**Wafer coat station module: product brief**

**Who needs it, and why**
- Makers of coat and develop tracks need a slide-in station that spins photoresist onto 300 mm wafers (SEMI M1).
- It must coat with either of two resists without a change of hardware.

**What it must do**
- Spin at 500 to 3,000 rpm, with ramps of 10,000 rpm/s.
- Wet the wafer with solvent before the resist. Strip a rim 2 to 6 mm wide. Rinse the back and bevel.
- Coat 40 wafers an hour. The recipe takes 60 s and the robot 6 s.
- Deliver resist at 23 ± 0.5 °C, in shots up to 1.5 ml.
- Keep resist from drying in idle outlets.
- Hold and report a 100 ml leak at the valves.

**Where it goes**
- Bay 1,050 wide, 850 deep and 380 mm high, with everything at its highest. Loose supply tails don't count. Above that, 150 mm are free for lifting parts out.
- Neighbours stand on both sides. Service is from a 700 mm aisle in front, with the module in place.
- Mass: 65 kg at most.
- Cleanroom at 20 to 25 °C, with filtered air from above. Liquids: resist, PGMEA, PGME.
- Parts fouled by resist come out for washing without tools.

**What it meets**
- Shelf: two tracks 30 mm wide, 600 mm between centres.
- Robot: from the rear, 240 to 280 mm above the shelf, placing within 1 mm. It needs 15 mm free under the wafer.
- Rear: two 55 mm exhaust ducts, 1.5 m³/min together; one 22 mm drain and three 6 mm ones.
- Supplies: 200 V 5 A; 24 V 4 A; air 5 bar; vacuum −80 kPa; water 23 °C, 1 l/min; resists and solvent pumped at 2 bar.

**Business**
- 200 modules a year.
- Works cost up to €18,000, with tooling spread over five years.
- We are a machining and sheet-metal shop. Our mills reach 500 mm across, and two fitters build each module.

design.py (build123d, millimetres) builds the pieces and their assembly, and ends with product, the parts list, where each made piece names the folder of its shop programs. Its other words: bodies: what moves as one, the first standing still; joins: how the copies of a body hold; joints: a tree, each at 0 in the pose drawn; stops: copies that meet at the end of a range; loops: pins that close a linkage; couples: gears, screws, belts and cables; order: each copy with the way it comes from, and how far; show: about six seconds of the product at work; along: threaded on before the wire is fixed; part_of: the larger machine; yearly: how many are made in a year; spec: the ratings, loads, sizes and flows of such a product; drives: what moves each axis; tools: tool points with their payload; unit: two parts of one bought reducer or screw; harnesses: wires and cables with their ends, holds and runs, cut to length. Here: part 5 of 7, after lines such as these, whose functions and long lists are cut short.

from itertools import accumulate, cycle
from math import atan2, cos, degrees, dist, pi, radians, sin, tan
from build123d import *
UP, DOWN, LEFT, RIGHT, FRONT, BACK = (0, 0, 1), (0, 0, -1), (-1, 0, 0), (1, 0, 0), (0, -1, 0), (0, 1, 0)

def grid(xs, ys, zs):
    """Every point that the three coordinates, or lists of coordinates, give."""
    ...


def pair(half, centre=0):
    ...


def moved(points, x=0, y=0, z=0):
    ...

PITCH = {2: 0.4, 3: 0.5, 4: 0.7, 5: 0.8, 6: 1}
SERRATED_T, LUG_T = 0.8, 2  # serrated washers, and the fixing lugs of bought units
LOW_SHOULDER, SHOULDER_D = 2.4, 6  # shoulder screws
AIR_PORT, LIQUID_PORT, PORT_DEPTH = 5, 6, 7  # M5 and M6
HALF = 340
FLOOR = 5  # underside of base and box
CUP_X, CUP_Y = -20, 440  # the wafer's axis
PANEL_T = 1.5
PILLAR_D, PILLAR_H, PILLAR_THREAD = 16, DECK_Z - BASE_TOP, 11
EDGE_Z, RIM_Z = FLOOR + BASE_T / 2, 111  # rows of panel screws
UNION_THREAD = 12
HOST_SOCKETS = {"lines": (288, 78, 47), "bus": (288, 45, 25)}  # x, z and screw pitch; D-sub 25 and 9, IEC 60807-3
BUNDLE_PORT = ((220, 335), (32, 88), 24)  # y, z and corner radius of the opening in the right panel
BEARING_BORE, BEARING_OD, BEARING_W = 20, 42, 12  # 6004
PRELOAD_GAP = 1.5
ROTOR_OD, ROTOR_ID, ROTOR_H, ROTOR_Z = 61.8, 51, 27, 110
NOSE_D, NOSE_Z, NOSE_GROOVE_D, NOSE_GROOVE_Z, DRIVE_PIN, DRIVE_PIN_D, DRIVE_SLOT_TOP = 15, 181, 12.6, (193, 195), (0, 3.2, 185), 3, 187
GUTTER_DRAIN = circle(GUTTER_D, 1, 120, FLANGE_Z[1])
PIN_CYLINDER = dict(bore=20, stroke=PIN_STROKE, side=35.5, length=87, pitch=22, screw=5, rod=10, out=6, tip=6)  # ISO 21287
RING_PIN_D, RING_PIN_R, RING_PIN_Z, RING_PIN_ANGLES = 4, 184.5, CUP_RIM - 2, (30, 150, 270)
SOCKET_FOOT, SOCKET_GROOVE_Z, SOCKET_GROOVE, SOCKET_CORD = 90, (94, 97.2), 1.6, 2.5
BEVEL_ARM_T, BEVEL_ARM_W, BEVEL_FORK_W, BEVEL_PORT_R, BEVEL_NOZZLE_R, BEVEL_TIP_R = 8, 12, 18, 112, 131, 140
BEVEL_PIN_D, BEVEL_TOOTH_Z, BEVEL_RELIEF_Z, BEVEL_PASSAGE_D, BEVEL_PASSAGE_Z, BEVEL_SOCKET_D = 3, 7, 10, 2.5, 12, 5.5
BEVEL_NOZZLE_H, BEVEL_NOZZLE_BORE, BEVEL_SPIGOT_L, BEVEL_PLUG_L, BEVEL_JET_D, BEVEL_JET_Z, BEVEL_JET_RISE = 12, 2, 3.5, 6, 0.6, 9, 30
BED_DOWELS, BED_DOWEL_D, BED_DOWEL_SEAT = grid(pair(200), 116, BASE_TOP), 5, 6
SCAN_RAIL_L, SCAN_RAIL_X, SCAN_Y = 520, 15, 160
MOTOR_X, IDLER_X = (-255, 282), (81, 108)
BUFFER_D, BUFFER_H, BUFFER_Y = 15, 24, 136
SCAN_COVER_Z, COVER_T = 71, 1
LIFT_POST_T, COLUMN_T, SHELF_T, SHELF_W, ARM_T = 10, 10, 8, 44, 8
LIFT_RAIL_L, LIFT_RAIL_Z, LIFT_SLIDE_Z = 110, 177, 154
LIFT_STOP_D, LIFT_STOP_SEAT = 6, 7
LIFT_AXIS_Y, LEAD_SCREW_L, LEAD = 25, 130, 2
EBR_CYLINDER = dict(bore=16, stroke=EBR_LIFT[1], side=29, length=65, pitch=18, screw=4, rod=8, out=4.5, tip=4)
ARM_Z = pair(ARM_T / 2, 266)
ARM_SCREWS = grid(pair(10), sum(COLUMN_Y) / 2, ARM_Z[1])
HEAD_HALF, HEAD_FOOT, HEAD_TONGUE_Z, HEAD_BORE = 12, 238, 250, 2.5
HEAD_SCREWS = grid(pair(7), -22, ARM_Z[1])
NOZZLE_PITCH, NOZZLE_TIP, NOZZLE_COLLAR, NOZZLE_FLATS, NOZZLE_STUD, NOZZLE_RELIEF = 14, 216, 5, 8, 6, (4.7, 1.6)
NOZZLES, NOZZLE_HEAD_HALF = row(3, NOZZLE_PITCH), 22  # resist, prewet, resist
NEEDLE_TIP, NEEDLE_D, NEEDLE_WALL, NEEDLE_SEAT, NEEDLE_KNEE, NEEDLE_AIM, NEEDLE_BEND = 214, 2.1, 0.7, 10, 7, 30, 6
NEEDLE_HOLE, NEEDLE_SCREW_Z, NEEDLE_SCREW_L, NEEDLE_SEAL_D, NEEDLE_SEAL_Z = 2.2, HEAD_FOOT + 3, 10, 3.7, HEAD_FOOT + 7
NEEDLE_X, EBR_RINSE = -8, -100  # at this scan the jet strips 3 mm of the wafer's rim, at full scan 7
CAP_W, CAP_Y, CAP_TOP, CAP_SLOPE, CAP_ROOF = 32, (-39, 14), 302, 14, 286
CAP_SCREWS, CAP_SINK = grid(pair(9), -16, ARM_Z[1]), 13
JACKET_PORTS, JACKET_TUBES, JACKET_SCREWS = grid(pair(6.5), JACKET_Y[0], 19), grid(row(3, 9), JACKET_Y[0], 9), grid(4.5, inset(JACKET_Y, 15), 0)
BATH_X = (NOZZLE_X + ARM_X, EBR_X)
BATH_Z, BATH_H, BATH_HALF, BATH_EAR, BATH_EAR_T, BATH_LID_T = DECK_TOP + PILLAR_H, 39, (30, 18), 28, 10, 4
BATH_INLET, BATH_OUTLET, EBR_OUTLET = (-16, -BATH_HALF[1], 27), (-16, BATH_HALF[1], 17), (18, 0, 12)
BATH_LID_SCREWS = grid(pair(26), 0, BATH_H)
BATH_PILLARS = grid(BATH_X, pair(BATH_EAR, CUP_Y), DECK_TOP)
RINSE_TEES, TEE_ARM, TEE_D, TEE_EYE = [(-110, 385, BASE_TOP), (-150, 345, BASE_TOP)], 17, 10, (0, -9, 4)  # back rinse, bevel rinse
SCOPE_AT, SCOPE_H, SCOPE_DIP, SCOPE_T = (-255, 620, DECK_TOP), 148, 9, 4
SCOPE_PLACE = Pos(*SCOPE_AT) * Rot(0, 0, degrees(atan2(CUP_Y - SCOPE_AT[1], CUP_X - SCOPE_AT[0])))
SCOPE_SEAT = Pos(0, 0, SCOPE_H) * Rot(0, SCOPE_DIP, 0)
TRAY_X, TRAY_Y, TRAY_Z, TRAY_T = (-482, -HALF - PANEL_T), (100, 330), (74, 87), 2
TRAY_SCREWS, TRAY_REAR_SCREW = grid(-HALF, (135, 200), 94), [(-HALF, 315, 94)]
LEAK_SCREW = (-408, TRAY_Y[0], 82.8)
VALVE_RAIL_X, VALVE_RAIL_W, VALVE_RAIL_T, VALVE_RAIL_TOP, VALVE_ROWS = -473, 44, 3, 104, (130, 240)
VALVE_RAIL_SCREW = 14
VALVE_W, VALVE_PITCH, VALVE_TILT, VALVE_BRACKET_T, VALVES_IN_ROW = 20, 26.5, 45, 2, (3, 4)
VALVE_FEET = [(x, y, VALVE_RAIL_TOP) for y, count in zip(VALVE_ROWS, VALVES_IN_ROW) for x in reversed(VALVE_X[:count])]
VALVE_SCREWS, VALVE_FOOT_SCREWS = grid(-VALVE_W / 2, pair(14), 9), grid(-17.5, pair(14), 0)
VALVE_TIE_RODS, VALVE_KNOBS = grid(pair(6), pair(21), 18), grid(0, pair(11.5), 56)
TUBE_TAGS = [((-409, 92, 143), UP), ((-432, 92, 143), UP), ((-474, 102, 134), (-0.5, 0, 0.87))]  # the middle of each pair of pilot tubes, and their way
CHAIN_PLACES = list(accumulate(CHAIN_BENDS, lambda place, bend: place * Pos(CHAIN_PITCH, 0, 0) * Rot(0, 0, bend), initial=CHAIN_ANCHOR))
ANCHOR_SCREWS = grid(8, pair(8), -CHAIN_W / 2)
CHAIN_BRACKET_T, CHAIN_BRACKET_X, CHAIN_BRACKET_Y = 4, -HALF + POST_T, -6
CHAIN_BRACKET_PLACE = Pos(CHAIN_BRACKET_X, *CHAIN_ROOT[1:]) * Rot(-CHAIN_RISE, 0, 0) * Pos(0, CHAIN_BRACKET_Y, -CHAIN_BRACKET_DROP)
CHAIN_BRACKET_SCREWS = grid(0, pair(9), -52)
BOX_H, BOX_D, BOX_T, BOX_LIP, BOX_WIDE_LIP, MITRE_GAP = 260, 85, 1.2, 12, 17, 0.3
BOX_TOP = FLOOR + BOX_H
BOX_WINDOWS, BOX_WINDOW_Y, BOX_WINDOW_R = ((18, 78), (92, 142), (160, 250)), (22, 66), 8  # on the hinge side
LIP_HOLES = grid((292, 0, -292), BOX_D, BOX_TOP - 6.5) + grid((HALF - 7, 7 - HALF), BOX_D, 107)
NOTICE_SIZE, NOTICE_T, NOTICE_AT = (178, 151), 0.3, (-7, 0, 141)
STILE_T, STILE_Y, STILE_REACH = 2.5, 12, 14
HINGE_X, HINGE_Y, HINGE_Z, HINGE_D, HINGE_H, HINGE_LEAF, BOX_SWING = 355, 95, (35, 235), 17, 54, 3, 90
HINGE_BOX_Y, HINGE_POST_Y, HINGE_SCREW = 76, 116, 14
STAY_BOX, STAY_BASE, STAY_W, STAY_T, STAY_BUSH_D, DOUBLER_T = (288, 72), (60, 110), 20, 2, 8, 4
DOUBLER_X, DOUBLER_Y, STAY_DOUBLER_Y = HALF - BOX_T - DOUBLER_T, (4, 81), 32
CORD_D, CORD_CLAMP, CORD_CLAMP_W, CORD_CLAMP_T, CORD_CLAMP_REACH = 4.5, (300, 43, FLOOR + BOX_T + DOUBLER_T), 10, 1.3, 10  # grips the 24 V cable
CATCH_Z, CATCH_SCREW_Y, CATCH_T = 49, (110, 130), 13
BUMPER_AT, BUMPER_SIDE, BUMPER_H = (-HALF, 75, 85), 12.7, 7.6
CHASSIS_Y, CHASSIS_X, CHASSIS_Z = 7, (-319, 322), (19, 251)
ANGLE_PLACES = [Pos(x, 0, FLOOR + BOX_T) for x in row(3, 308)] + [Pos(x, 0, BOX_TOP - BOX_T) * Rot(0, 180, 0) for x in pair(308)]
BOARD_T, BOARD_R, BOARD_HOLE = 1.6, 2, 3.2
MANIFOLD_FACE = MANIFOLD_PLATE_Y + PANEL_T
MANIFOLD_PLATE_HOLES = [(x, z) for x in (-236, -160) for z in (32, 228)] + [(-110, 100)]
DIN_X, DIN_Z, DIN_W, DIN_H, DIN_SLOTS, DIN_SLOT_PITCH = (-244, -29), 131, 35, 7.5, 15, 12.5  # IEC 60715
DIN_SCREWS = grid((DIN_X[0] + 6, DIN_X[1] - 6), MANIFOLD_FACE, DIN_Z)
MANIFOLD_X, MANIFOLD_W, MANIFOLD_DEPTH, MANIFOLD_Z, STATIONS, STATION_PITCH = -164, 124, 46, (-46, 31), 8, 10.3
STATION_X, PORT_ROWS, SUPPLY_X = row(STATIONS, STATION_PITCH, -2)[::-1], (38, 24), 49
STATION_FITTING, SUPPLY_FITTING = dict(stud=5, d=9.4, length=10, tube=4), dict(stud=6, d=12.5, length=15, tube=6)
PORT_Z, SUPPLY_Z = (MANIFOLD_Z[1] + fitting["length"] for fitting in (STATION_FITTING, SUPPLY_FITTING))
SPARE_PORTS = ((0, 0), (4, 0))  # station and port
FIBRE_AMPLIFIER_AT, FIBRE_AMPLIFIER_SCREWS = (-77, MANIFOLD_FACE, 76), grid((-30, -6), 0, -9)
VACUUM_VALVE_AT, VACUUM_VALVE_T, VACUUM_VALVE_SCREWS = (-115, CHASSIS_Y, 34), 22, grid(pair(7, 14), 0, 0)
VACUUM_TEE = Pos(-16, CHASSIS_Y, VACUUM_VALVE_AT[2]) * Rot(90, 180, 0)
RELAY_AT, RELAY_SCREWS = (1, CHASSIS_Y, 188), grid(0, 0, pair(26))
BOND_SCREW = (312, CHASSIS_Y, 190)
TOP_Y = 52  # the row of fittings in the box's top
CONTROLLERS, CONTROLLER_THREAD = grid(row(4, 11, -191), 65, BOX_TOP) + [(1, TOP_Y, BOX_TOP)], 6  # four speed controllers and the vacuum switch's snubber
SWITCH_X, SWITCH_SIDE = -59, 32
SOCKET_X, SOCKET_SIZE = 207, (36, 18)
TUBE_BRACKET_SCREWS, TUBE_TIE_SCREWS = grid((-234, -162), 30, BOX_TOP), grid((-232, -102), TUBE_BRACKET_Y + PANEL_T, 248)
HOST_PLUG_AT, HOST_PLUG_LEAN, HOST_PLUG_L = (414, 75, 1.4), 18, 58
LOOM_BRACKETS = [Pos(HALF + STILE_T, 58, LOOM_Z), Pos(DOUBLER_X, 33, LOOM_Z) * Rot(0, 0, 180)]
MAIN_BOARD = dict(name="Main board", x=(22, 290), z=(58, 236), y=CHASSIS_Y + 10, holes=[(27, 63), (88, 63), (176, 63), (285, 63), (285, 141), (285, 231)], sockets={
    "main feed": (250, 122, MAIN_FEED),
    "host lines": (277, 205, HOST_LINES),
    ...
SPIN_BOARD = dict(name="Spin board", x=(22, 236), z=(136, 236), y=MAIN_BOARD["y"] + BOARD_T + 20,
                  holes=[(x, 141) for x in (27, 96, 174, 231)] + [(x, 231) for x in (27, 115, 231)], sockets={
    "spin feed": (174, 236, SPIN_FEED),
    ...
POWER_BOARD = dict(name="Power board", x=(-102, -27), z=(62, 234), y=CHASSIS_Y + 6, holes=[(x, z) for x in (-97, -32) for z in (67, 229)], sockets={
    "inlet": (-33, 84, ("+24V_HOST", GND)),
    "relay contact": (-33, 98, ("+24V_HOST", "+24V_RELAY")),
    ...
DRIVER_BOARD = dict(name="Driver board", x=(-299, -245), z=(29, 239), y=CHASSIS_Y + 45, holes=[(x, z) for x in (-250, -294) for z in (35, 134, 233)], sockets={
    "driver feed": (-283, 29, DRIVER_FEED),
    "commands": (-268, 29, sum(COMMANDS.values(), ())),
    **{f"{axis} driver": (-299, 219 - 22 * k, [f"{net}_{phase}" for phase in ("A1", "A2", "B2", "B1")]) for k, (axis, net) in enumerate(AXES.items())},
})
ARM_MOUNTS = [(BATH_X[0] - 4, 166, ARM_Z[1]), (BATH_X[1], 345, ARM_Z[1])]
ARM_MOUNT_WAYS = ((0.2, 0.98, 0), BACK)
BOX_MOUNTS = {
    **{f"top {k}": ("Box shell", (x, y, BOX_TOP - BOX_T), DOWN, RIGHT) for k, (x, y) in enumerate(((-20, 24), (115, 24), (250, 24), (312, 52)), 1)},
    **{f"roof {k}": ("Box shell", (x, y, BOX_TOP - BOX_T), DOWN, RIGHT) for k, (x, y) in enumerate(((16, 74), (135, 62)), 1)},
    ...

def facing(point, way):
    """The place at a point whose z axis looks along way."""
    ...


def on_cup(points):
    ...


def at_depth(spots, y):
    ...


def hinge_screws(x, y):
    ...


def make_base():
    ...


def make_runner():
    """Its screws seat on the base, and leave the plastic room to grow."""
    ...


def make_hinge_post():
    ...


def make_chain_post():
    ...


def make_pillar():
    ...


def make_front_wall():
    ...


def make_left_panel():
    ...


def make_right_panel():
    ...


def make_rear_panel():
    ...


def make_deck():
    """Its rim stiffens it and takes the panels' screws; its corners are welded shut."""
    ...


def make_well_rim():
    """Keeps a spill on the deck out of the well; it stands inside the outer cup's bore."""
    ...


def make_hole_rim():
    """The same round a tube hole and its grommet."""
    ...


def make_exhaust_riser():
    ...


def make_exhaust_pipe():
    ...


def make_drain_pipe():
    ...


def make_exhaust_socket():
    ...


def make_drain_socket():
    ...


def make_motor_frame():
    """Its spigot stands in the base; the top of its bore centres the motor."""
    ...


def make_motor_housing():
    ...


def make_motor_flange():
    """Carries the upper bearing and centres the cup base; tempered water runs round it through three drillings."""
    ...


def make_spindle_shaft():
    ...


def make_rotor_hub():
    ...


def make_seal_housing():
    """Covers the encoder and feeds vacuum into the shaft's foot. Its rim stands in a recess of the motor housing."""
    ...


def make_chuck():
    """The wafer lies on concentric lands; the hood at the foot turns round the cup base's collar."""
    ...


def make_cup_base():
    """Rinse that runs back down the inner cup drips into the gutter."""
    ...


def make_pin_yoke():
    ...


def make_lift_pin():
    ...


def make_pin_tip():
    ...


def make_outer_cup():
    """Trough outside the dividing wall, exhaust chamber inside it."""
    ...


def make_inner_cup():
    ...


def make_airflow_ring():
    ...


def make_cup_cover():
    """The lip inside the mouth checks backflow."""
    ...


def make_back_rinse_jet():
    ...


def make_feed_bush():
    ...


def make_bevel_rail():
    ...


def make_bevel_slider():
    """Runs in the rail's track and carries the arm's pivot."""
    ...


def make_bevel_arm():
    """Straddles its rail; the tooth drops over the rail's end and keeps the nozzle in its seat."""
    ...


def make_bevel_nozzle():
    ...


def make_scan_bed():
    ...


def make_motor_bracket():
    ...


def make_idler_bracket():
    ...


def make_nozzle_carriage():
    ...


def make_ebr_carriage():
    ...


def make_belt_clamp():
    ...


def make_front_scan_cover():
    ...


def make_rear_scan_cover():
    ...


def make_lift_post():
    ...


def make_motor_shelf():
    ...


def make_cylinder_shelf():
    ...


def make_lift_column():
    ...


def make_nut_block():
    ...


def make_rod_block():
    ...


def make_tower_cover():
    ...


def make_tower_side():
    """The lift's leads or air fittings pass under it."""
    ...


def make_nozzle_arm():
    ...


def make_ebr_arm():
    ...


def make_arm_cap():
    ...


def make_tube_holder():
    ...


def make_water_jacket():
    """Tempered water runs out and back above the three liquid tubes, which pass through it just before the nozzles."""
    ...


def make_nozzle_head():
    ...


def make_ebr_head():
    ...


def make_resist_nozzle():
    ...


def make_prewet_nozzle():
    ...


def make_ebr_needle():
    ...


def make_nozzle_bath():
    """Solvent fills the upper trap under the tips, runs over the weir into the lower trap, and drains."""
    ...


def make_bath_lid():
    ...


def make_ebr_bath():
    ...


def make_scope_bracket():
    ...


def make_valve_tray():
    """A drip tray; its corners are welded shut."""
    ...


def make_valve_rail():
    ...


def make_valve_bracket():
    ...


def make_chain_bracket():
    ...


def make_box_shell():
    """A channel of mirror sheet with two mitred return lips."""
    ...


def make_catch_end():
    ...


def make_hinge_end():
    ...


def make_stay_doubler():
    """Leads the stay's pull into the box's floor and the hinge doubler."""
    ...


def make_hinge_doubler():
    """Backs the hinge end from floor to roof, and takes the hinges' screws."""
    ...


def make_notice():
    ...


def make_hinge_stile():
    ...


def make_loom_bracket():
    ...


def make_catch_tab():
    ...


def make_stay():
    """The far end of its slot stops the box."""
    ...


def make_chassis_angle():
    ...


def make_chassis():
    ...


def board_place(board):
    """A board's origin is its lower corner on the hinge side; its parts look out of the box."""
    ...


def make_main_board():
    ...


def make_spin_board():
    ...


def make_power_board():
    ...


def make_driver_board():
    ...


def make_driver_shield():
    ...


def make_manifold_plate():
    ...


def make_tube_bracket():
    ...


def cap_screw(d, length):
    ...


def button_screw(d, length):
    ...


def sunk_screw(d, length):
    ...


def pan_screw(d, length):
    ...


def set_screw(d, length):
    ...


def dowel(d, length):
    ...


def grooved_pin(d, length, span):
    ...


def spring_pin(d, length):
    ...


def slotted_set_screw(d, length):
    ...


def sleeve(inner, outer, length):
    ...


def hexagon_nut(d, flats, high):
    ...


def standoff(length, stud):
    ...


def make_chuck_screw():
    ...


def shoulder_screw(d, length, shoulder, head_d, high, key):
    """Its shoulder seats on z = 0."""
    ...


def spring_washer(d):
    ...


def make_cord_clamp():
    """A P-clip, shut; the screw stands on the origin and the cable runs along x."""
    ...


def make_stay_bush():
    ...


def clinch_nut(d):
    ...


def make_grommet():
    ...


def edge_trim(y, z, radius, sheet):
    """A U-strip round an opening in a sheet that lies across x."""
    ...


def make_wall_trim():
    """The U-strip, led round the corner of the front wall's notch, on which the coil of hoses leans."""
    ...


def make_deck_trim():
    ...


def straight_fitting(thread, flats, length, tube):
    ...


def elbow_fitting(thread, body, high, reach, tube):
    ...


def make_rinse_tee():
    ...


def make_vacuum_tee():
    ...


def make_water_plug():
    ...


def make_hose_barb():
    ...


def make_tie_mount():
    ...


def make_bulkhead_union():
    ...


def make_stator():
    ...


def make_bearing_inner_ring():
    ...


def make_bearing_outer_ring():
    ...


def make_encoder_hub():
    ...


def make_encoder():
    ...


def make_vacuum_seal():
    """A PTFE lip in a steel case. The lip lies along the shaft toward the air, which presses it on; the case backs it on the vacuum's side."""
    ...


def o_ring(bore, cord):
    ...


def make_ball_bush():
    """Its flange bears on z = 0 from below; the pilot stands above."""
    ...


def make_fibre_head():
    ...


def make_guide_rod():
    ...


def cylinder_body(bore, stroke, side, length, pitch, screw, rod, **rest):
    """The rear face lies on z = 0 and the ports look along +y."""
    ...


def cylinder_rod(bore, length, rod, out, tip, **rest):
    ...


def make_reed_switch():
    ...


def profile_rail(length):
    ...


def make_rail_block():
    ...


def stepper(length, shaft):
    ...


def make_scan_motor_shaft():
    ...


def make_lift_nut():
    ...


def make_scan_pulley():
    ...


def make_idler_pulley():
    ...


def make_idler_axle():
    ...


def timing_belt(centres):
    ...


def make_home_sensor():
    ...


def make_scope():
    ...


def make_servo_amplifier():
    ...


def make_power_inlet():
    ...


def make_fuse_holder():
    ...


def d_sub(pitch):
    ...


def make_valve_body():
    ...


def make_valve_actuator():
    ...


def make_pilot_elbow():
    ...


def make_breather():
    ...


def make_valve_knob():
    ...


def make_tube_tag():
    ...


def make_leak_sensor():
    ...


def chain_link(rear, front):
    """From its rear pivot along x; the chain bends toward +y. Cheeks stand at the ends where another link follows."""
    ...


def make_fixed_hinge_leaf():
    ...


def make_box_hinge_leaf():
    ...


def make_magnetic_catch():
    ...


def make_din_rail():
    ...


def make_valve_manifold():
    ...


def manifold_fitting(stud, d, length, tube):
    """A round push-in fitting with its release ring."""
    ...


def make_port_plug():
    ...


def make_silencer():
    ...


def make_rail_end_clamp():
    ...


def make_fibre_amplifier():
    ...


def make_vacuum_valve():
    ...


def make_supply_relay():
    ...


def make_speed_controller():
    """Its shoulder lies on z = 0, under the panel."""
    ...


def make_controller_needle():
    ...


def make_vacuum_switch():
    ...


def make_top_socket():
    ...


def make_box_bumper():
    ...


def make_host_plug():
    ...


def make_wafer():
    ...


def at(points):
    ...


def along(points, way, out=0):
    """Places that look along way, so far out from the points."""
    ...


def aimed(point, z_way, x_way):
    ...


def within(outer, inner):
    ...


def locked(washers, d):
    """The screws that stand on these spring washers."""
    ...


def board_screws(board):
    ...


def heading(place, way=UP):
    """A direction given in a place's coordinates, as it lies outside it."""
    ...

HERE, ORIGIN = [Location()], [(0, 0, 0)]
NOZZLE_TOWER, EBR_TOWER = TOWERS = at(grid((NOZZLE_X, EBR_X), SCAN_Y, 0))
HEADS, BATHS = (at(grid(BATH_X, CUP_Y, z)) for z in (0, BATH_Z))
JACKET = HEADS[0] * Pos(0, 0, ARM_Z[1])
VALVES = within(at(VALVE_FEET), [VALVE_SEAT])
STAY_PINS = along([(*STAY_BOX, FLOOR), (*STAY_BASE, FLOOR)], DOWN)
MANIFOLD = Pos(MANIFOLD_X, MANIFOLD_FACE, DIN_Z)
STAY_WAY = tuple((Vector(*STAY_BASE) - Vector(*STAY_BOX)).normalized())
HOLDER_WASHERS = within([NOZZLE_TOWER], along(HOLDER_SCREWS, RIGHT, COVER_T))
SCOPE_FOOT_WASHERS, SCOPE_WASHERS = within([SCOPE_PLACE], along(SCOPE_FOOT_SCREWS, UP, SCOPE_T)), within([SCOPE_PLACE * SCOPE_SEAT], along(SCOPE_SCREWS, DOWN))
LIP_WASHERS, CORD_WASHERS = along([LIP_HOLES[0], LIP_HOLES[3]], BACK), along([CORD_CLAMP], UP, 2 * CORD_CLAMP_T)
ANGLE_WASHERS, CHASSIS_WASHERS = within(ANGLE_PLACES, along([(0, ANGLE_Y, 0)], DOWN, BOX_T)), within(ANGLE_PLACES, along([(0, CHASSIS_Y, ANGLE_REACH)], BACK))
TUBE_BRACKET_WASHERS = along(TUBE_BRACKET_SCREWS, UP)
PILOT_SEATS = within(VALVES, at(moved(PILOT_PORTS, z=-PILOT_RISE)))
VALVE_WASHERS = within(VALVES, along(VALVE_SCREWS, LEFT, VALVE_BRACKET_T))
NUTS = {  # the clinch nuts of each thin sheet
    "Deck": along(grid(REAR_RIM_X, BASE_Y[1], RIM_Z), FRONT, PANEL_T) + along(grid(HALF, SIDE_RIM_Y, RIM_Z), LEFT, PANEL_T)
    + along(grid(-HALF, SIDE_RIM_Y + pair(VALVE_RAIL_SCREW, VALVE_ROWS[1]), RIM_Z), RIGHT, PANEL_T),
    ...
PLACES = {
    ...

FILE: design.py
    "Arm screw": within(TOWERS, at(ARM_SCREWS)),
    "Arm cap": [NOZZLE_TOWER],
    "Arm cap screw": within([NOZZLE_TOWER], along(CAP_SCREWS, UP, CAP_TOP - CAP_SINK - ARM_Z[1])),
    "Tube holder": [NOZZLE_TOWER],
    "Tube holder washer": HOLDER_WASHERS,
    "Tube holder screw": locked(HOLDER_WASHERS, 3),
    "Arm tie mount": [aimed(p, UP, way) for p, way in zip(ARM_MOUNTS, ARM_MOUNT_WAYS)],
    "Water jacket": [JACKET],
    "Jacket screw": within([JACKET], along(JACKET_SCREWS, DOWN, ARM_T)),
    "Hose barb": within([JACKET], along(JACKET_PORTS, FRONT)),
    "Nozzle head": HEADS[:1],
    "EBR head": HEADS[1:],
    "Head screw": within(HEADS, at(HEAD_SCREWS)),
    "Resist nozzle": within(HEADS[:1], at(grid(pair(NOZZLE_PITCH), 0, HEAD_FOOT))),
    "Prewet nozzle": [HEADS[0] * Pos(0, 0, HEAD_FOOT)],
    "EBR needle": [HEADS[1] * Pos(NEEDLE_X, 0, HEAD_FOOT)],
    "Needle O-ring": [HEADS[1] * Pos(NEEDLE_X, 0, NEEDLE_SEAL_Z + 0.5)],
    "Needle set screw": within(HEADS[1:], along([(NEEDLE_X, NEEDLE_D / 2, NEEDLE_SCREW_Z)], BACK, NEEDLE_SCREW_L)),
    "Head elbow": [aimed(p, UP, FRONT) for p in grid([BATH_X[0] + x for x in NOZZLES] + [BATH_X[1] + NEEDLE_X], CUP_Y, ARM_Z[1])],
    # Baths and scope
    "Bath pillar screw": along(BATH_PILLARS, DOWN, PANEL_T),
    "Nozzle bath": BATHS[:1],
    "EBR bath": BATHS[1:],
    "Bath screw": along(BATH_PILLARS, UP, PILLAR_H),
    "Bath lid": [BATHS[0] * Pos(0, 0, BATH_H)],
    "Bath lid screw": within(BATHS[:1], along(BATH_LID_SCREWS, UP, BATH_LID_T)),
    "Bath fitting": [BATHS[0] * facing(BATH_INLET, FRONT)],
    "Drain fitting": [BATHS[0] * facing(BATH_OUTLET, BACK), BATHS[1] * facing(EBR_OUTLET, RIGHT), *along(on_cup(GUTTER_DRAIN), DOWN)],
    "Scope bracket": [SCOPE_PLACE],
    "Scope bracket washer": SCOPE_FOOT_WASHERS,
    "Scope bracket screw": locked(SCOPE_FOOT_WASHERS, 5),
    "Scope": [SCOPE_PLACE * SCOPE_SEAT * Pos(0, 0, SCOPE_T)],
    "Scope washer": SCOPE_WASHERS,
    "Scope screw": locked(SCOPE_WASHERS, 3),
    # Valve station and supply chain
    "Valve tray": HERE,
    "Tray screw": along(TRAY_SCREWS, LEFT, PANEL_T + TRAY_T),
    "Tray rear screw": along(TRAY_REAR_SCREW, LEFT, PANEL_T + TRAY_T),
    "Leak sensor": at(moved([LEAK_SCREW], y=TRAY_T)),
    "Leak sensor screw": along([LEAK_SCREW], FRONT),
    "Valve rail": at(grid(0, VALVE_ROWS, 0)),
    "Valve rail screw": [p for y in VALVE_ROWS for p in along(grid(TRAY_X[1], pair(VALVE_RAIL_SCREW, y), RIM_Z), LEFT, VALVE_RAIL_T)],
    "Valve bracket": at(VALVE_FEET),
    "Valve bracket screw": within(at(VALVE_FEET), along(VALVE_FOOT_SCREWS, UP, VALVE_BRACKET_T)),
    "Valve body": VALVES,
    "Valve actuator": VALVES,
    "Valve knob": within(VALVES, at(VALVE_KNOBS)),
    "Pilot elbow": PILOT_SEATS[:6] + PILOT_SEATS[6::2],
    "Breather": PILOT_SEATS[7::2],
    "Valve washer": VALVE_WASHERS,
    "Tube tag": [aimed(middle, way, (way[2], 0, -way[0])) for middle, way in TUBE_TAGS],
    "Valve screw": locked(VALVE_WASHERS, 3),
    "Chain bracket": [CHAIN_BRACKET_PLACE],
    "Chain bracket screw": within([CHAIN_BRACKET_PLACE], along(CHAIN_BRACKET_SCREWS, RIGHT, CHAIN_BRACKET_T)),
    "Chain anchor": CHAIN_PLACES[:1],
    "Chain link": CHAIN_PLACES[1:-1],
    "Chain end link": CHAIN_PLACES[-1:],
    "Anchor screw": within(CHAIN_PLACES[:1], along(ANCHOR_SCREWS, DOWN, CHAIN_BRACKET_T)),
    # Electrical box
    "Box shell": HERE,
    "Catch end": HERE,
    "Hinge end": HERE,
    "Notice": [Pos(*NOTICE_AT)],
    "Hinge stile": [Pos(HALF, 0, 0)],
    "Hinge doubler": [Pos(DOUBLER_X, 0, 0)],
    "Loom bracket": LOOM_BRACKETS,
    "Lower window trim": [Pos(DOUBLER_X, 0, 0)],
    "Upper window trim": [Pos(DOUBLER_X, 0, 0)],
    "Catch tab": [Pos(-HALF, BOX_D, CATCH_Z)],
    "Box bumper": along([BUMPER_AT], LEFT),
    "Lip nut": along(LIP_HOLES, FRONT, BOX_T),
    "Lip washer": LIP_WASHERS,
    "Lip screw": locked(LIP_WASHERS, 3),
    "Fixed hinge leaf": at(grid(HINGE_X, HINGE_Y, HINGE_Z)),
    "Box hinge leaf": at(grid(HINGE_X, HINGE_Y, HINGE_Z)),
    "Post hinge screw": along(hinge_screws(HALF, HINGE_POST_Y), RIGHT, HINGE_LEAF),
    "Box hinge screw": along(hinge_screws(HALF, HINGE_BOX_Y), RIGHT, STILE_T + HINGE_LEAF),
    "Magnetic catch": [Pos(-HALF - PANEL_T, 0, CATCH_Z)],
    "Catch screw": along(grid(-HALF, CATCH_SCREW_Y, CATCH_Z), LEFT, PANEL_T + CATCH_T),
    "Stay": [aimed((*STAY_BOX, FLOOR - STAY_T - 0.2), UP, STAY_WAY)],
    "Stay bush": STAY_PINS,
    "Stay screw": STAY_PINS,
    "Stay doubler": HERE,
    "Cord clamp": [Pos(*CORD_CLAMP)],
    "Cord clamp washer": CORD_WASHERS,
    "Cord clamp screw": locked(CORD_WASHERS, 4),
    "Chassis angle": ANGLE_PLACES,
    "Chassis angle nut": NUTS["Chassis angle"],
    "Angle washer": ANGLE_WASHERS,
    "Angle screw": locked(ANGLE_WASHERS, 3),
    "Chassis": HERE,
    "Chassis nut": NUTS["Chassis"],
    "Chassis washer": CHASSIS_WASHERS,
    "Chassis screw": locked(CHASSIS_WASHERS, 3),
    "Bond washer": along([BOND_SCREW], BACK),
    "Bond screw": along([BOND_SCREW], BACK, SERRATED_T),
    "Main board standoff": along(at_depth(MAIN_BOARD["holes"] + SPIN_BOARD["holes"], CHASSIS_Y), BACK),
    "Main board": [board_place(MAIN_BOARD)],

    "Main board screw": board_screws(MAIN_BOARD),
    "Spin board standoff": along(at_depth(SPIN_BOARD["holes"], MAIN_BOARD["y"]), BACK, BOARD_T),
    "Spin board": [board_place(SPIN_BOARD)],
    "Spin board screw": board_screws(SPIN_BOARD),
    "Power board standoff": along(at_depth(POWER_BOARD["holes"], CHASSIS_Y), BACK),
    "Power board": [board_place(POWER_BOARD)],
    "Power board screw": board_screws(POWER_BOARD),
    "Driver board standoff": along(at_depth(DRIVER_BOARD["holes"], CHASSIS_Y), BACK),
    "Driver board": [board_place(DRIVER_BOARD)],
    "Driver shield": HERE,
    "Driver board screw": within(board_screws(DRIVER_BOARD)[:3], [Pos(0, 0, COVER_T)]) + board_screws(DRIVER_BOARD)[3:],
    "Plate standoff": along(at_depth(MANIFOLD_PLATE_HOLES, CHASSIS_Y), BACK),
    "Manifold plate": HERE,
    "Manifold plate nut": NUTS["Manifold plate"],
    "Manifold plate screw": along(at_depth(MANIFOLD_PLATE_HOLES, MANIFOLD_FACE), BACK),
    "DIN rail": [Pos(0, MANIFOLD_FACE, DIN_Z)],
    "DIN rail screw": along(DIN_SCREWS, BACK, 1),
    "Valve manifold": [MANIFOLD],
    "Station fitting": within([MANIFOLD], at(grid(STATION_X, PORT_ROWS, MANIFOLD_Z[1]))),
    "Supply fitting": within([MANIFOLD], at(grid(SUPPLY_X, PORT_ROWS, MANIFOLD_Z[1]))),
    "Port plug": within([MANIFOLD], at([(STATION_X[k], PORT_ROWS[j], PORT_Z) for k, j in SPARE_PORTS])),
    "Silencer": [MANIFOLD * Pos(SUPPLY_X, PORT_ROWS[1], SUPPLY_Z)],
    "Rail end clamp": [MANIFOLD * Pos(MANIFOLD_W / 2 + 4.5, 0, 0)],
    "Fibre amplifier": [Pos(*FIBRE_AMPLIFIER_AT)],
    "Fibre amplifier screw": along(moved(FIBRE_AMPLIFIER_SCREWS, *FIBRE_AMPLIFIER_AT), BACK, LUG_T),
    "Vacuum valve": [Pos(*VACUUM_VALVE_AT)],
    "Vacuum valve screw": along(moved(VACUUM_VALVE_SCREWS, *VACUUM_VALVE_AT), BACK, VACUUM_VALVE_T),
    "Vacuum tee": [VACUUM_TEE],
    "Vacuum tee screw": [VACUUM_TEE * Pos(*TEE_EYE)],
    "Supply relay": [Pos(*RELAY_AT)],
    "Relay screw": along(moved(RELAY_SCREWS, *RELAY_AT), BACK, LUG_T),
    "Tube bracket": HERE,
    "Tube bracket nut": NUTS["Tube bracket"],
    "Tube bracket washer": TUBE_BRACKET_WASHERS,
    "Tube bracket screw": locked(TUBE_BRACKET_WASHERS, 3),
    "Tube tie screw": along(TUBE_TIE_SCREWS, BACK),
    "Speed controller": at(moved(CONTROLLERS, z=-BOX_T)),
    "Controller needle": at(moved(CONTROLLERS, z=-BOX_T)),
    "Controller nut": at(CONTROLLERS),
    "Vacuum switch": [Pos(SWITCH_X, TOP_Y, BOX_TOP)],
    "Top socket": [Pos(SOCKET_X, TOP_Y, BOX_TOP)],
    "Box tie mount": [aimed(*mount[1:]) for mount in BOX_MOUNTS.values()],
    "Host plug": [Pos(*HOST_PLUG_AT) * Rot(0, -HOST_PLUG_LEAN, 0)],
}


def copies(piece, shape):
    return [place * shape for place in PLACES[piece]]


if __name__ == "__main__":
    assembly = Compound(children=[
        *copies("Base", make_base()),  # Base
        *copies("Runner", make_runner()),  # Runner
        *copies("Runner screw", shoulder_screw(4, 8, LOW_SHOULDER, 14, 2, 2.5)),  # Runner screw
        *copies("Hinge post", make_hinge_post()),  # Hinge post
        *copies("Chain post", make_chain_post()),  # Chain post
        *copies("Post screw", cap_screw(6, 16)),  # Post screw
        *copies("Pillar", make_pillar()),  # Pillar
        *copies("Pillar screw", cap_screw(5, 12)),  # Pillar screw
        *copies("Front wall", make_front_wall()),  # Front wall
        *copies("Wall trim", make_wall_trim()),  # Wall trim
        *copies("Wall screw", button_screw(4, 10)),  # Wall screw
        *copies("Left panel", make_left_panel()),  # Left panel
        *copies("Left panel nut", clinch_nut(3)),  # Left panel nut
        *copies("Right panel", make_right_panel()),  # Right panel
        *copies("Port trim", edge_trim(*BUNDLE_PORT, PANEL_T)),  # Port trim
        *copies("Side panel screw", button_screw(4, 10)),  # Side panel screw
        *copies("Side rim screw", button_screw(3, 6)),  # Side rim screw
        *copies("Rear panel", make_rear_panel()),  # Rear panel
        *copies("Rear panel nut", clinch_nut(3)),  # Rear panel nut
        *copies("Rear panel screw", button_screw(4, 10)),  # Rear panel screw
        *copies("Rear rim screw", button_screw(3, 6)),  # Rear rim screw
        *copies("Deck", make_deck()),  # Deck
        *copies("Deck nut", clinch_nut(3)),  # Deck nut
        *copies("Deck screw", button_screw(5, 10)),  # Deck screw
        *copies("Well rim", make_well_rim()),  # Well rim
        *copies("Hole rim", make_hole_rim()),  # Hole rim
        *copies("Deck trim", make_deck_trim()),  # Deck trim
        *copies("Grommet", make_grommet()),  # Grommet
        *copies("Exhaust riser", make_exhaust_riser()),  # Exhaust riser
        *copies("Exhaust pipe", make_exhaust_pipe()),  # Exhaust pipe
        *copies("Drain pipe", make_drain_pipe()),  # Drain pipe
        *copies("Exhaust socket", make_exhaust_socket()),  # Exhaust socket
        *copies("Drain socket", make_drain_socket()),  # Drain socket
        *copies("Exhaust O-ring", o_ring(50, SOCKET_CORD)),  # Exhaust O-ring
        *copies("Drain O-ring", o_ring(18, SOCKET_CORD)),  # Drain O-ring
        *copies("Rinse tee", make_rinse_tee()),  # Rinse tee
        *copies("Tee screw", cap_screw(3, 10)),  # Tee screw
        *copies("Servo amplifier", make_servo_amplifier()),  # Servo amplifier
        *copies("Amplifier washer", spring_washer(4)),  # Amplifier washer
        *copies("Amplifier screw", cap_screw(4, 10)),  # Amplifier screw
        *copies("Earth washer", sleeve(4.3, 8, SERRATED_T)),  # Earth washer
        *copies("Earth screw", cap_screw(4, 10)),  # Earth screw
        *copies("Power inlet", make_power_inlet()),  # Power inlet
        *copies("Inlet screw", button_screw(3, 6)),  # Inlet screw
        *copies("Fuse holder", make_fuse_holder()),  # Fuse holder
        *copies("Panel earth screw", button_screw(4, 8)),  # Panel earth screw
        *copies("Panel earth washer", sleeve(4.3, 8, SERRATED_T)),  # Panel earth washer
        *copies("Panel earth nut", hexagon_nut(4, 7, 3.2)),  # Panel earth nut
        *copies("Host lines socket", d_sub(HOST_SOCKETS["lines"][2])),  # Host lines socket
        *copies("Host bus socket", d_sub(HOST_SOCKETS["bus"][2])),  # Host bus socket
        *copies("Jack screw", standoff(6, 6)),  # Jack screw
        *copies("Jack nut", hexagon_nut(3, 5.5, 2.4)),  # Jack nut
        *copies("Bulkhead union", make_bulkhead_union()),  # Bulkhead union
        *copies("Union nut", hexagon_nut(UNION_THREAD, 18, 6)),  # Union nut
        *copies("Frame tie mount", make_tie_mount()),  # Frame tie mount
        *copies("Motor frame", make_motor_frame()),  # Motor frame
        *copies("Motor frame screw", cap_screw(5, 12)),  # Motor frame screw
        *copies("Motor housing", make_motor_housing()),  # Motor housing
        *copies("Motor flange", make_motor_flange()),  # Motor flange
        *copies("Flange screw", cap_screw(5, 20)),  # Flange screw
        *copies("Housing screw", cap_screw(4, 20)),  # Housing screw
        *copies("Spin motor stator", make_stator()),  # Spin motor stator
        *copies("Spin motor rotor", sleeve(ROTOR_ID, ROTOR_OD, ROTOR_H)),  # Spin motor rotor
        *copies("Rotor hub", make_rotor_hub()),  # Rotor hub
        *copies("Spindle shaft", make_spindle_shaft()),  # Spindle shaft
        *copies("Bearing inner ring", make_bearing_inner_ring()),  # Bearing inner ring
        *copies("Bearing outer ring", make_bearing_outer_ring()),  # Bearing outer ring
        *copies("Preload washer", sleeve(35, BEARING_OD - 0.6, PRELOAD_GAP)),  # Preload washer
        *copies("Encoder", make_encoder()),  # Encoder
        *copies("Encoder hub", make_encoder_hub()),  # Encoder hub
        *copies("Encoder set screw", set_screw(3, 3)),  # Encoder set screw
        *copies("Encoder screw", cap_screw(3, 8)),  # Encoder screw
        *copies("Seal housing", make_seal_housing()),  # Seal housing
        *copies("Vacuum seal", make_vacuum_seal()),  # Vacuum seal
        *copies("Seal housing screw", cap_screw(4, 12)),  # Seal housing screw
        *copies("Vacuum fitting", straight_fitting(AIR_PORT, 10, 16, 6)),  # Vacuum fitting
        *copies("Water elbow", elbow_fitting(AIR_PORT, 9, 10, 15, 4)),  # Water elbow
        *copies("Water plug", make_water_plug()),  # Water plug
        *copies("Chuck", make_chuck()),  # Chuck
        *copies("Chuck O-ring", o_ring(12.5, 1.5)),  # Chuck O-ring
        *copies("Drive pin", spring_pin(DRIVE_PIN_D, 8)),  # Drive pin
        *copies("Chuck screw", make_chuck_screw()),  # Chuck screw
        *copies("Wafer", make_wafer()),  # Wafer
        *copies("Pin cylinder", cylinder_body(**PIN_CYLINDER)),  # Pin cylinder
        *copies("Pin cylinder rod", cylinder_rod(**PIN_CYLINDER)),  # Pin cylinder rod
        *copies("Pin cylinder screw", cap_screw(5, 12)),  # Pin cylinder screw
        *copies("Air elbow", elbow_fitting(AIR_PORT, 9, 10, 15, 4)),  # Air elbow
        *copies("Reed switch", make_reed_switch()),  # Reed switch
        *copies("Reed switch screw", slotted_set_screw(2, 4)),  # Reed switch screw
        *copies("Guide rod", make_guide_rod()),  # Guide rod
        *copies("Guide rod screw", cap_screw(4, 10)),  # Guide rod screw
        *copies("Ball bush", make_ball_bush()),  # Ball bush
        *copies("Bush screw", cap_screw(3, 10)),  # Bush screw
        *copies("Pin yoke", make_pin_yoke()),  # Pin yoke
        *copies("Yoke screw", sunk_screw(6, 16)),  # Yoke screw
        *copies("Lift pin", make_lift_pin()),  # Lift pin
        *copies("Pin tip", make_pin_tip()),  # Pin tip
        *copies("Lift pin screw", button_screw(3, 12)),  # Lift pin screw
        *copies("Cup base", make_cup_base()),  # Cup base
        *copies("Cup base screw", cap_screw(4, 10)),  # Cup base screw
        *copies("Back rinse jet", make_back_rinse_jet()),  # Back rinse jet
        *copies("Feed bush", make_feed_bush()),  # Feed bush
        *copies("Jet fitting", straight_fitting(LIQUID_PORT, 11, 16, 4)),  # Jet fitting
        *copies("Fibre head", make_fibre_head()),  # Fibre head
        *copies("Bevel rail", make_bevel_rail()),  # Bevel rail
        *copies("Bevel rail screw", cap_screw(3, 10)),  # Bevel rail screw
        *copies("Bevel slider", make_bevel_slider()),  # Bevel slider
        *copies("Bevel arm", make_bevel_arm()),  # Bevel arm
        *copies("Bevel pin", grooved_pin(BEVEL_PIN_D, BEVEL_FORK_W, pair(3, BEVEL_FORK_W / 2))),  # Bevel pin
        *copies("Bevel plug", slotted_set_screw(3, BEVEL_PLUG_L)),  # Bevel plug
        *copies("Bevel nozzle", make_bevel_nozzle()),  # Bevel nozzle
        *copies("Bevel nozzle screw", cap_screw(2, 12)),  # Bevel nozzle screw
        *copies("Bevel elbow", elbow_fitting(LIQUID_PORT, 9, 5.5, 12, 3)),  # Bevel elbow
        *copies("Feed elbow", elbow_fitting(LIQUID_PORT, 9, 5.5, 12, 3)),  # Feed elbow
        *copies("Outer cup", make_outer_cup()),  # Outer cup
        *copies("Inner cup", make_inner_cup()),  # Inner cup
        *copies("Airflow ring", make_airflow_ring()),  # Airflow ring
        *copies("Ring pin", grooved_pin(RING_PIN_D, 28, (1, 14))),  # Ring pin
        *copies("Cup cover", make_cup_cover()),  # Cup cover
        *copies("Scan bed", make_scan_bed()),  # Scan bed
        *copies("Bed dowel", dowel(BED_DOWEL_D, 12)),  # Bed dowel
        *copies("Bed screw", cap_screw(5, 12)),  # Bed screw
        *copies("Scan rail", profile_rail(SCAN_RAIL_L)),  # Scan rail
        *copies("Scan rail block", make_rail_block()),  # Scan rail block
        *copies("Scan rail screw", cap_screw(3, 12)),  # Scan rail screw
        *copies("Buffer", sleeve(5.2, BUFFER_D, BUFFER_H)),  # Buffer
        *copies("Buffer screw", cap_screw(5, 30)),  # Buffer screw
        *copies("Home sensor", make_home_sensor()),  # Home sensor
        *copies("Sensor screw", cap_screw(3, 16)),  # Sensor screw
        *copies("Motor bracket", make_motor_bracket()),  # Motor bracket
        *copies("Motor bracket screw", cap_screw(4, 12)),  # Motor bracket screw
        *copies("Scan motor", stepper(48, 5)),  # Scan motor
        *copies("Scan motor shaft", make_scan_motor_shaft()),  # Scan motor shaft
        *copies("Scan motor screw", cap_screw(3, 8)),  # Scan motor screw
        *copies("Scan pulley", make_scan_pulley()),  # Scan pulley
        *copies("Pulley set screw", set_screw(3, 5)),  # Pulley set screw
        *copies("Idler bracket", make_idler_bracket()),  # Idler bracket
        *copies("Idler bracket screw", cap_screw(4, 12)),  # Idler bracket screw
        *copies("Idler pulley", make_idler_pulley()),  # Idler pulley
        *copies("Idler axle", make_idler_axle()),  # Idler axle
        *copies("Nozzle belt", timing_belt(IDLER_X[0] - MOTOR_X[0])),  # Nozzle belt
        *copies("EBR belt", timing_belt(MOTOR_X[1] - IDLER_X[1])),  # EBR belt
        *copies("Nozzle carriage", make_nozzle_carriage()),  # Nozzle carriage
        *copies("EBR carriage", make_ebr_carriage()),  # EBR carriage
        *copies("Carriage screw", cap_screw(3, 8)),  # Carriage screw
        *copies("Belt clamp", make_belt_clamp()),  # Belt clamp
        *copies("Belt clamp screw", cap_screw(3, 12)),  # Belt clamp screw
        *copies("Front scan cover", make_front_scan_cover()),  # Front scan cover
        *copies("Rear scan cover", make_rear_scan_cover()),  # Rear scan cover
        *copies("Scan cover screw", button_screw(3, 6)),  # Scan cover screw
        *copies("Lift post", make_lift_post()),  # Lift post
        *copies("Lift post screw", cap_screw(4, 12)),  # Lift post screw
        *copies("Lift rail", profile_rail(LIFT_RAIL_L)),  # Lift rail
        *copies("Lift rail block", make_rail_block()),  # Lift rail block
        *copies("Lift rail screw", cap_screw(3, 12)),  # Lift rail screw
        *copies("Lift stop pin", dowel(LIFT_STOP_D, 16)),  # Lift stop pin
        *copies("Motor shelf", make_motor_shelf()),  # Motor shelf
        *copies("Cylinder shelf", make_cylinder_shelf()),  # Cylinder shelf
        *copies("Shelf screw", cap_screw(4, 12)),  # Shelf screw
        *copies("Lift motor", stepper(34, 8)),  # Lift motor
        *copies("Lift lead screw", dowel(8, LEAD_SCREW_L + 20)),  # Lift lead screw
        *copies("Lift nut", make_lift_nut()),  # Lift nut
        *copies("Lift motor screw", cap_screw(3, 8)),  # Lift motor screw
        *copies("Lift nut screw", cap_screw(3, 10)),  # Lift nut screw
        *copies("EBR cylinder", cylinder_body(**EBR_CYLINDER)),  # EBR cylinder
        *copies("EBR cylinder rod", cylinder_rod(**EBR_CYLINDER)),  # EBR cylinder rod
        *copies("EBR cylinder screw", cap_screw(4, 10)),  # EBR cylinder screw
        *copies("Lift column", make_lift_column()),  # Lift column
        *copies("Column screw", cap_screw(3, 10)),  # Column screw
        *copies("Nut block", make_nut_block()),  # Nut block
        *copies("Rod block", make_rod_block()),  # Rod block
        *copies("Lift block screw", cap_screw(4, 12)),  # Lift block screw
        *copies("Rod screw", cap_screw(4, 16)),  # Rod screw
        *copies("Tower tie mount", make_tie_mount()),  # Tower tie mount
        *copies("Tower cover", make_tower_cover()),  # Tower cover
        *copies("Tower side", make_tower_side()),  # Tower side
        *copies("Tower cover washer", spring_washer(3)),  # Tower cover washer
        *copies("Tower cover screw", button_screw(3, 6)),  # Tower cover screw
        *copies("Nozzle arm", make_nozzle_arm()),  # Nozzle arm
        *copies("EBR arm", make_ebr_arm()),  # EBR arm
        *copies("Arm screw", cap_screw(4, 16)),  # Arm screw
        *copies("Arm cap", make_arm_cap()),  # Arm cap
        *copies("Arm cap screw", cap_screw(3, 25)),  # Arm cap screw
        *copies("Tube holder", make_tube_holder()),  # Tube holder
        *copies("Tube holder washer", spring_washer(3)),  # Tube holder washer
        *copies("Tube holder screw", button_screw(3, 6)),  # Tube holder screw
        *copies("Arm tie mount", make_tie_mount()),  # Arm tie mount
        *copies("Water jacket", make_water_jacket()),  # Water jacket
        *copies("Jacket screw", button_screw(3, 12)),  # Jacket screw
        *copies("Hose barb", make_hose_barb()),  # Hose barb
        *copies("Nozzle head", make_nozzle_head()),  # Nozzle head
        *copies("EBR head", make_ebr_head()),  # EBR head
        *copies("Head screw", cap_screw(4, 16)),  # Head screw
        *copies("Resist nozzle", make_resist_nozzle()),  # Resist nozzle
        *copies("Prewet nozzle", make_prewet_nozzle()),  # Prewet nozzle
        *copies("EBR needle", make_ebr_needle()),  # EBR needle
        *copies("Needle O-ring", o_ring(2, 1)),  # Needle O-ring
        *copies("Needle set screw", set_screw(3, NEEDLE_SCREW_L)),  # Needle set screw
        *copies("Head elbow", elbow_fitting(LIQUID_PORT, 11, 14, 16, 4)),  # Head elbow
        *copies("Bath pillar screw", button_screw(5, 10)),  # Bath pillar screw
        *copies("Nozzle bath", make_nozzle_bath()),  # Nozzle bath
        *copies("EBR bath", make_ebr_bath()),  # EBR bath
        *copies("Bath screw", shoulder_screw(5, 9.5, BATH_EAR_T, 10, 4.5, 3)),  # Bath screw
        *copies("Bath lid", make_bath_lid()),  # Bath lid
        *copies("Bath lid screw", button_screw(3, 10)),  # Bath lid screw
        *copies("Bath fitting", straight_fitting(LIQUID_PORT, 11, 16, 4)),  # Bath fitting
        *copies("Drain fitting", straight_fitting(LIQUID_PORT, 11, 16, 6)),  # Drain fitting
        *copies("Scope bracket", make_scope_bracket()),  # Scope bracket
        *copies("Scope bracket washer", spring_washer(5)),  # Scope bracket washer
        *copies("Scope bracket screw", cap_screw(5, 16)),  # Scope bracket screw
        *copies("Scope", make_scope()),  # Scope
        *copies("Scope washer", spring_washer(3)),  # Scope washer
        *copies("Scope screw", button_screw(3, 8)),  # Scope screw
        *copies("Valve tray", make_valve_tray()),  # Valve tray
        *copies("Tray screw", button_screw(4, 10)),  # Tray screw
        *copies("Tray rear screw", button_screw(3, 6)),  # Tray rear screw
        *copies("Leak sensor", make_leak_sensor()),  # Leak sensor
        *copies("Leak sensor screw", button_screw(3, 8)),  # Leak sensor screw
        *copies("Valve rail", make_valve_rail()),  # Valve rail
        *copies("Valve rail screw", button_screw(3, 8)),  # Valve rail screw
        *copies("Valve bracket", make_valve_bracket()),  # Valve bracket
        *copies("Valve bracket screw", button_screw(3, 6)),  # Valve bracket screw
        *copies("Valve body", make_valve_body()),  # Valve body
        *copies("Valve actuator", make_valve_actuator()),  # Valve actuator
        *copies("Valve knob", make_valve_knob()),  # Valve knob
        *copies("Pilot elbow", make_pilot_elbow()),  # Pilot elbow
        *copies("Breather", make_breather()),  # Breather
        *copies("Valve washer", spring_washer(3)),  # Valve washer
        *copies("Tube tag", make_tube_tag()),  # Tube tag
        *copies("Valve screw", button_screw(3, 8)),  # Valve screw
        *copies("Chain bracket", make_chain_bracket()),  # Chain bracket
        *copies("Chain bracket screw", button_screw(4, 10)),  # Chain bracket screw
        *copies("Chain anchor", chain_link(False, True)),  # Chain anchor
        *copies("Chain link", chain_link(True, True)),  # Chain link
        *copies("Chain end link", chain_link(True, False)),  # Chain end link
        *copies("Anchor screw", button_screw(4, 8)),  # Anchor screw
        *copies("Box shell", make_box_shell()),  # Box shell
        *copies("Catch end", make_catch_end()),  # Catch end
        *copies("Hinge end", make_hinge_end()),  # Hinge end
        *copies("Notice", make_notice()),  # Notice
        *copies("Hinge stile", make_hinge_stile()),  # Hinge stile
        *copies("Hinge doubler", make_hinge_doubler()),  # Hinge doubler
        *copies("Loom bracket", make_loom_bracket()),  # Loom bracket
        *copies("Lower window trim", edge_trim(BOX_WINDOW_Y, BOX_WINDOWS[0], BOX_WINDOW_R, DOUBLER_T + BOX_T + STILE_T)),  # Lower window trim
        *copies("Upper window trim", edge_trim(BOX_WINDOW_Y, BOX_WINDOWS[2], BOX_WINDOW_R, DOUBLER_T + BOX_T + STILE_T)),  # Upper window trim
        *copies("Catch tab", make_catch_tab()),  # Catch tab
        *copies("Box bumper", make_box_bumper()),  # Box bumper
        *copies("Lip nut", clinch_nut(3)),  # Lip nut
        *copies("Lip washer", spring_washer(3)),  # Lip washer
        *copies("Lip screw", pan_screw(3, 6)),  # Lip screw
        *copies("Fixed hinge leaf", make_fixed_hinge_leaf()),  # Fixed hinge leaf
        *copies("Box hinge leaf", make_box_hinge_leaf()),  # Box hinge leaf
        *copies("Post hinge screw", button_screw(4, 10)),  # Post hinge screw
        *copies("Box hinge screw", button_screw(4, 12)),  # Box hinge screw
        *copies("Magnetic catch", make_magnetic_catch()),  # Magnetic catch
        *copies("Catch screw", cap_screw(3, 20)),  # Catch screw
        *copies("Stay", make_stay()),  # Stay
        *copies("Stay bush", make_stay_bush()),  # Stay bush
        *copies("Stay screw", shoulder_screw(4, 6, LOW_SHOULDER, 14, 2, 2.5)),  # Stay screw
        *copies("Stay doubler", make_stay_doubler()),  # Stay doubler
        *copies("Cord clamp", make_cord_clamp()),  # Cord clamp
        *copies("Cord clamp washer", spring_washer(4)),  # Cord clamp washer
        *copies("Cord clamp screw", button_screw(4, 8)),  # Cord clamp screw
        *copies("Chassis angle", make_chassis_angle()),  # Chassis angle
        *copies("Chassis angle nut", clinch_nut(3)),  # Chassis angle nut
        *copies("Angle washer", spring_washer(3)),  # Angle washer
        *copies("Angle screw", pan_screw(3, 5)),  # Angle screw
        *copies("Chassis", make_chassis()),  # Chassis
        *copies("Chassis nut", clinch_nut(3)),  # Chassis nut
        *copies("Chassis washer", spring_washer(3)),  # Chassis washer
        *copies("Chassis screw", pan_screw(3, 6)),  # Chassis screw
        *copies("Bond washer", sleeve(3.2, 6, SERRATED_T)),  # Bond washer
        *copies("Bond screw", pan_screw(3, 5)),  # Bond screw
        *copies("Main board standoff", standoff(10, 4)),  # Main board standoff
        *copies("Main board", make_main_board()),  # Main board
        *copies("Main board screw", pan_screw(3, 6)),  # Main board screw
        *copies("Spin board standoff", standoff(20, 6)),  # Spin board standoff
        *copies("Spin board", make_spin_board()),  # Spin board
        *copies("Spin board screw", pan_screw(3, 6)),  # Spin board screw
        *copies("Power board standoff", standoff(6, 4)),  # Power board standoff
        *copies("Power board", make_power_board()),  # Power board
        *copies("Power board screw", pan_screw(3, 6)),  # Power board screw
        *copies("Driver board standoff", standoff(45, 4)),  # Driver board standoff
        *copies("Driver board", make_driver_board()),  # Driver board
        *copies("Driver shield", make_driver_shield()),  # Driver shield
        *copies("Driver board screw", pan_screw(3, 6)),  # Driver board screw
        *copies("Plate standoff", standoff(15, 4)),  # Plate standoff
        *copies("Manifold plate", make_manifold_plate()),  # Manifold plate
        *copies("Manifold plate nut", clinch_nut(3)),  # Manifold plate nut
        *copies("Manifold plate screw", pan_screw(3, 6)),  # Manifold plate screw
        *copies("DIN rail", make_din_rail()),  # DIN rail
        *copies("DIN rail screw", pan_screw(3, 5)),  # DIN rail screw
        *copies("Valve manifold", make_valve_manifold()),  # Valve manifold
        *copies("Station fitting", manifold_fitting(**STATION_FITTING)),  # Station fitting
        *copies("Supply fitting", manifold_fitting(**SUPPLY_FITTING)),  # Supply fitting
        *copies("Port plug", make_port_plug()),  # Port plug
        *copies("Silencer", make_silencer()),  # Silencer
        *copies("Rail end clamp", make_rail_end_clamp()),  # Rail end clamp
        *copies("Fibre amplifier", make_fibre_amplifier()),  # Fibre amplifier
        *copies("Fibre amplifier screw", pan_screw(3, 5)),  # Fibre amplifier screw
        *copies("Vacuum valve", make_vacuum_valve()),  # Vacuum valve
        *copies("Vacuum valve screw", pan_screw(3, 25)),  # Vacuum valve screw
        *copies("Vacuum tee", make_vacuum_tee()),  # Vacuum tee
        *copies("Vacuum tee screw", cap_screw(3, 8)),  # Vacuum tee screw
        *copies("Supply relay", make_supply_relay()),  # Supply relay
        *copies("Relay screw", pan_screw(3, 5)),  # Relay screw
        *copies("Tube bracket", make_tube_bracket()),  # Tube bracket
        *copies("Tube bracket nut", clinch_nut(3)),  # Tube bracket nut
        *copies("Tube bracket washer", spring_washer(3)),  # Tube bracket washer
        *copies("Tube bracket screw", pan_screw(3, 5)),  # Tube bracket screw
        *copies("Tube tie screw", pan_screw(3, 5)),  # Tube tie screw
        *copies("Speed controller", make_speed_controller()),  # Speed controller
        *copies("Controller needle", make_controller_needle()),  # Controller needle
        *copies("Controller nut", hexagon_nut(CONTROLLER_THREAD, 10, 3)),  # Controller nut
        *copies("Vacuum switch", make_vacuum_switch()),  # Vacuum switch
        *copies("Top socket", make_top_socket()),  # Top socket
        *copies("Box tie mount", make_tie_mount()),  # Box tie mount
        *copies("Host plug", make_host_plug()),  # Host plug
    ])


# The product


def each(*pieces):
    """The names of all copies of these pieces."""
    return [f"{piece}-{k + 1}" for piece in pieces for k in range(len(PLACES[piece]))]


def share(k, *pieces, of=2):
    """The copies of these pieces that belong to the k-th of several like units."""
    return [name for piece in pieces for name in each(piece)[k * len(PLACES[piece]) // of:(k + 1) * len(PLACES[piece]) // of]]


def station_fitting(station, side):
    return share(station, "Station fitting", of=STATIONS)[side]


def joined(piece, other, how):
    """Each copy of a piece, joined to its copy of the other."""
    ours, theirs = each(piece), each(other)
    return [[name, theirs[k * len(theirs) // len(ours)], how] for k, name in enumerate(ours)]


def put(what, way=UP, travel=350):
    """One step: a piece's copies, a group or a list of copies."""
    return [{"put": what if isinstance(what, list) else each(what) if what in PLACES else [what], "from": way, "travel": travel}]


def drive_in(*what, travel=30, way=UP):
    """Screws, pins and fittings, each along its own axis."""
    steps = {}
    for k, item in enumerate(what):
        for name in item if isinstance(item, list) else each(item):
            piece, _, number = name.rpartition("-")
            steps.setdefault((k, *heading(PLACES[piece][int(number) - 1], way)), []).append(name)
    return [{"put": names, "from": key[1:], "travel": travel} for key, names in steps.items()]


def group(name, steps):
    return [{"group": name, "steps": steps}]


def thread(male, d, points, way, length, pitch=None):
    return [{"male": male, "d": d, "pitch": pitch or PITCH[d], "from": p, "to": tuple(Vector(p) + Vector(way) * length)} for p in points]


def made(folder, material, finish):
    return {"folder": folder, "material": material, "finish": finish}


def unit(name, material, finish, grams, threads=()):
    return {"bought": name, "material": material, "finish": finish, "grams": grams, **({"threads": threads} if threads else {})}


def stainless(name):
    return {"bought": name, "material": "stainless steel A2", "finish": "stainless steel"}
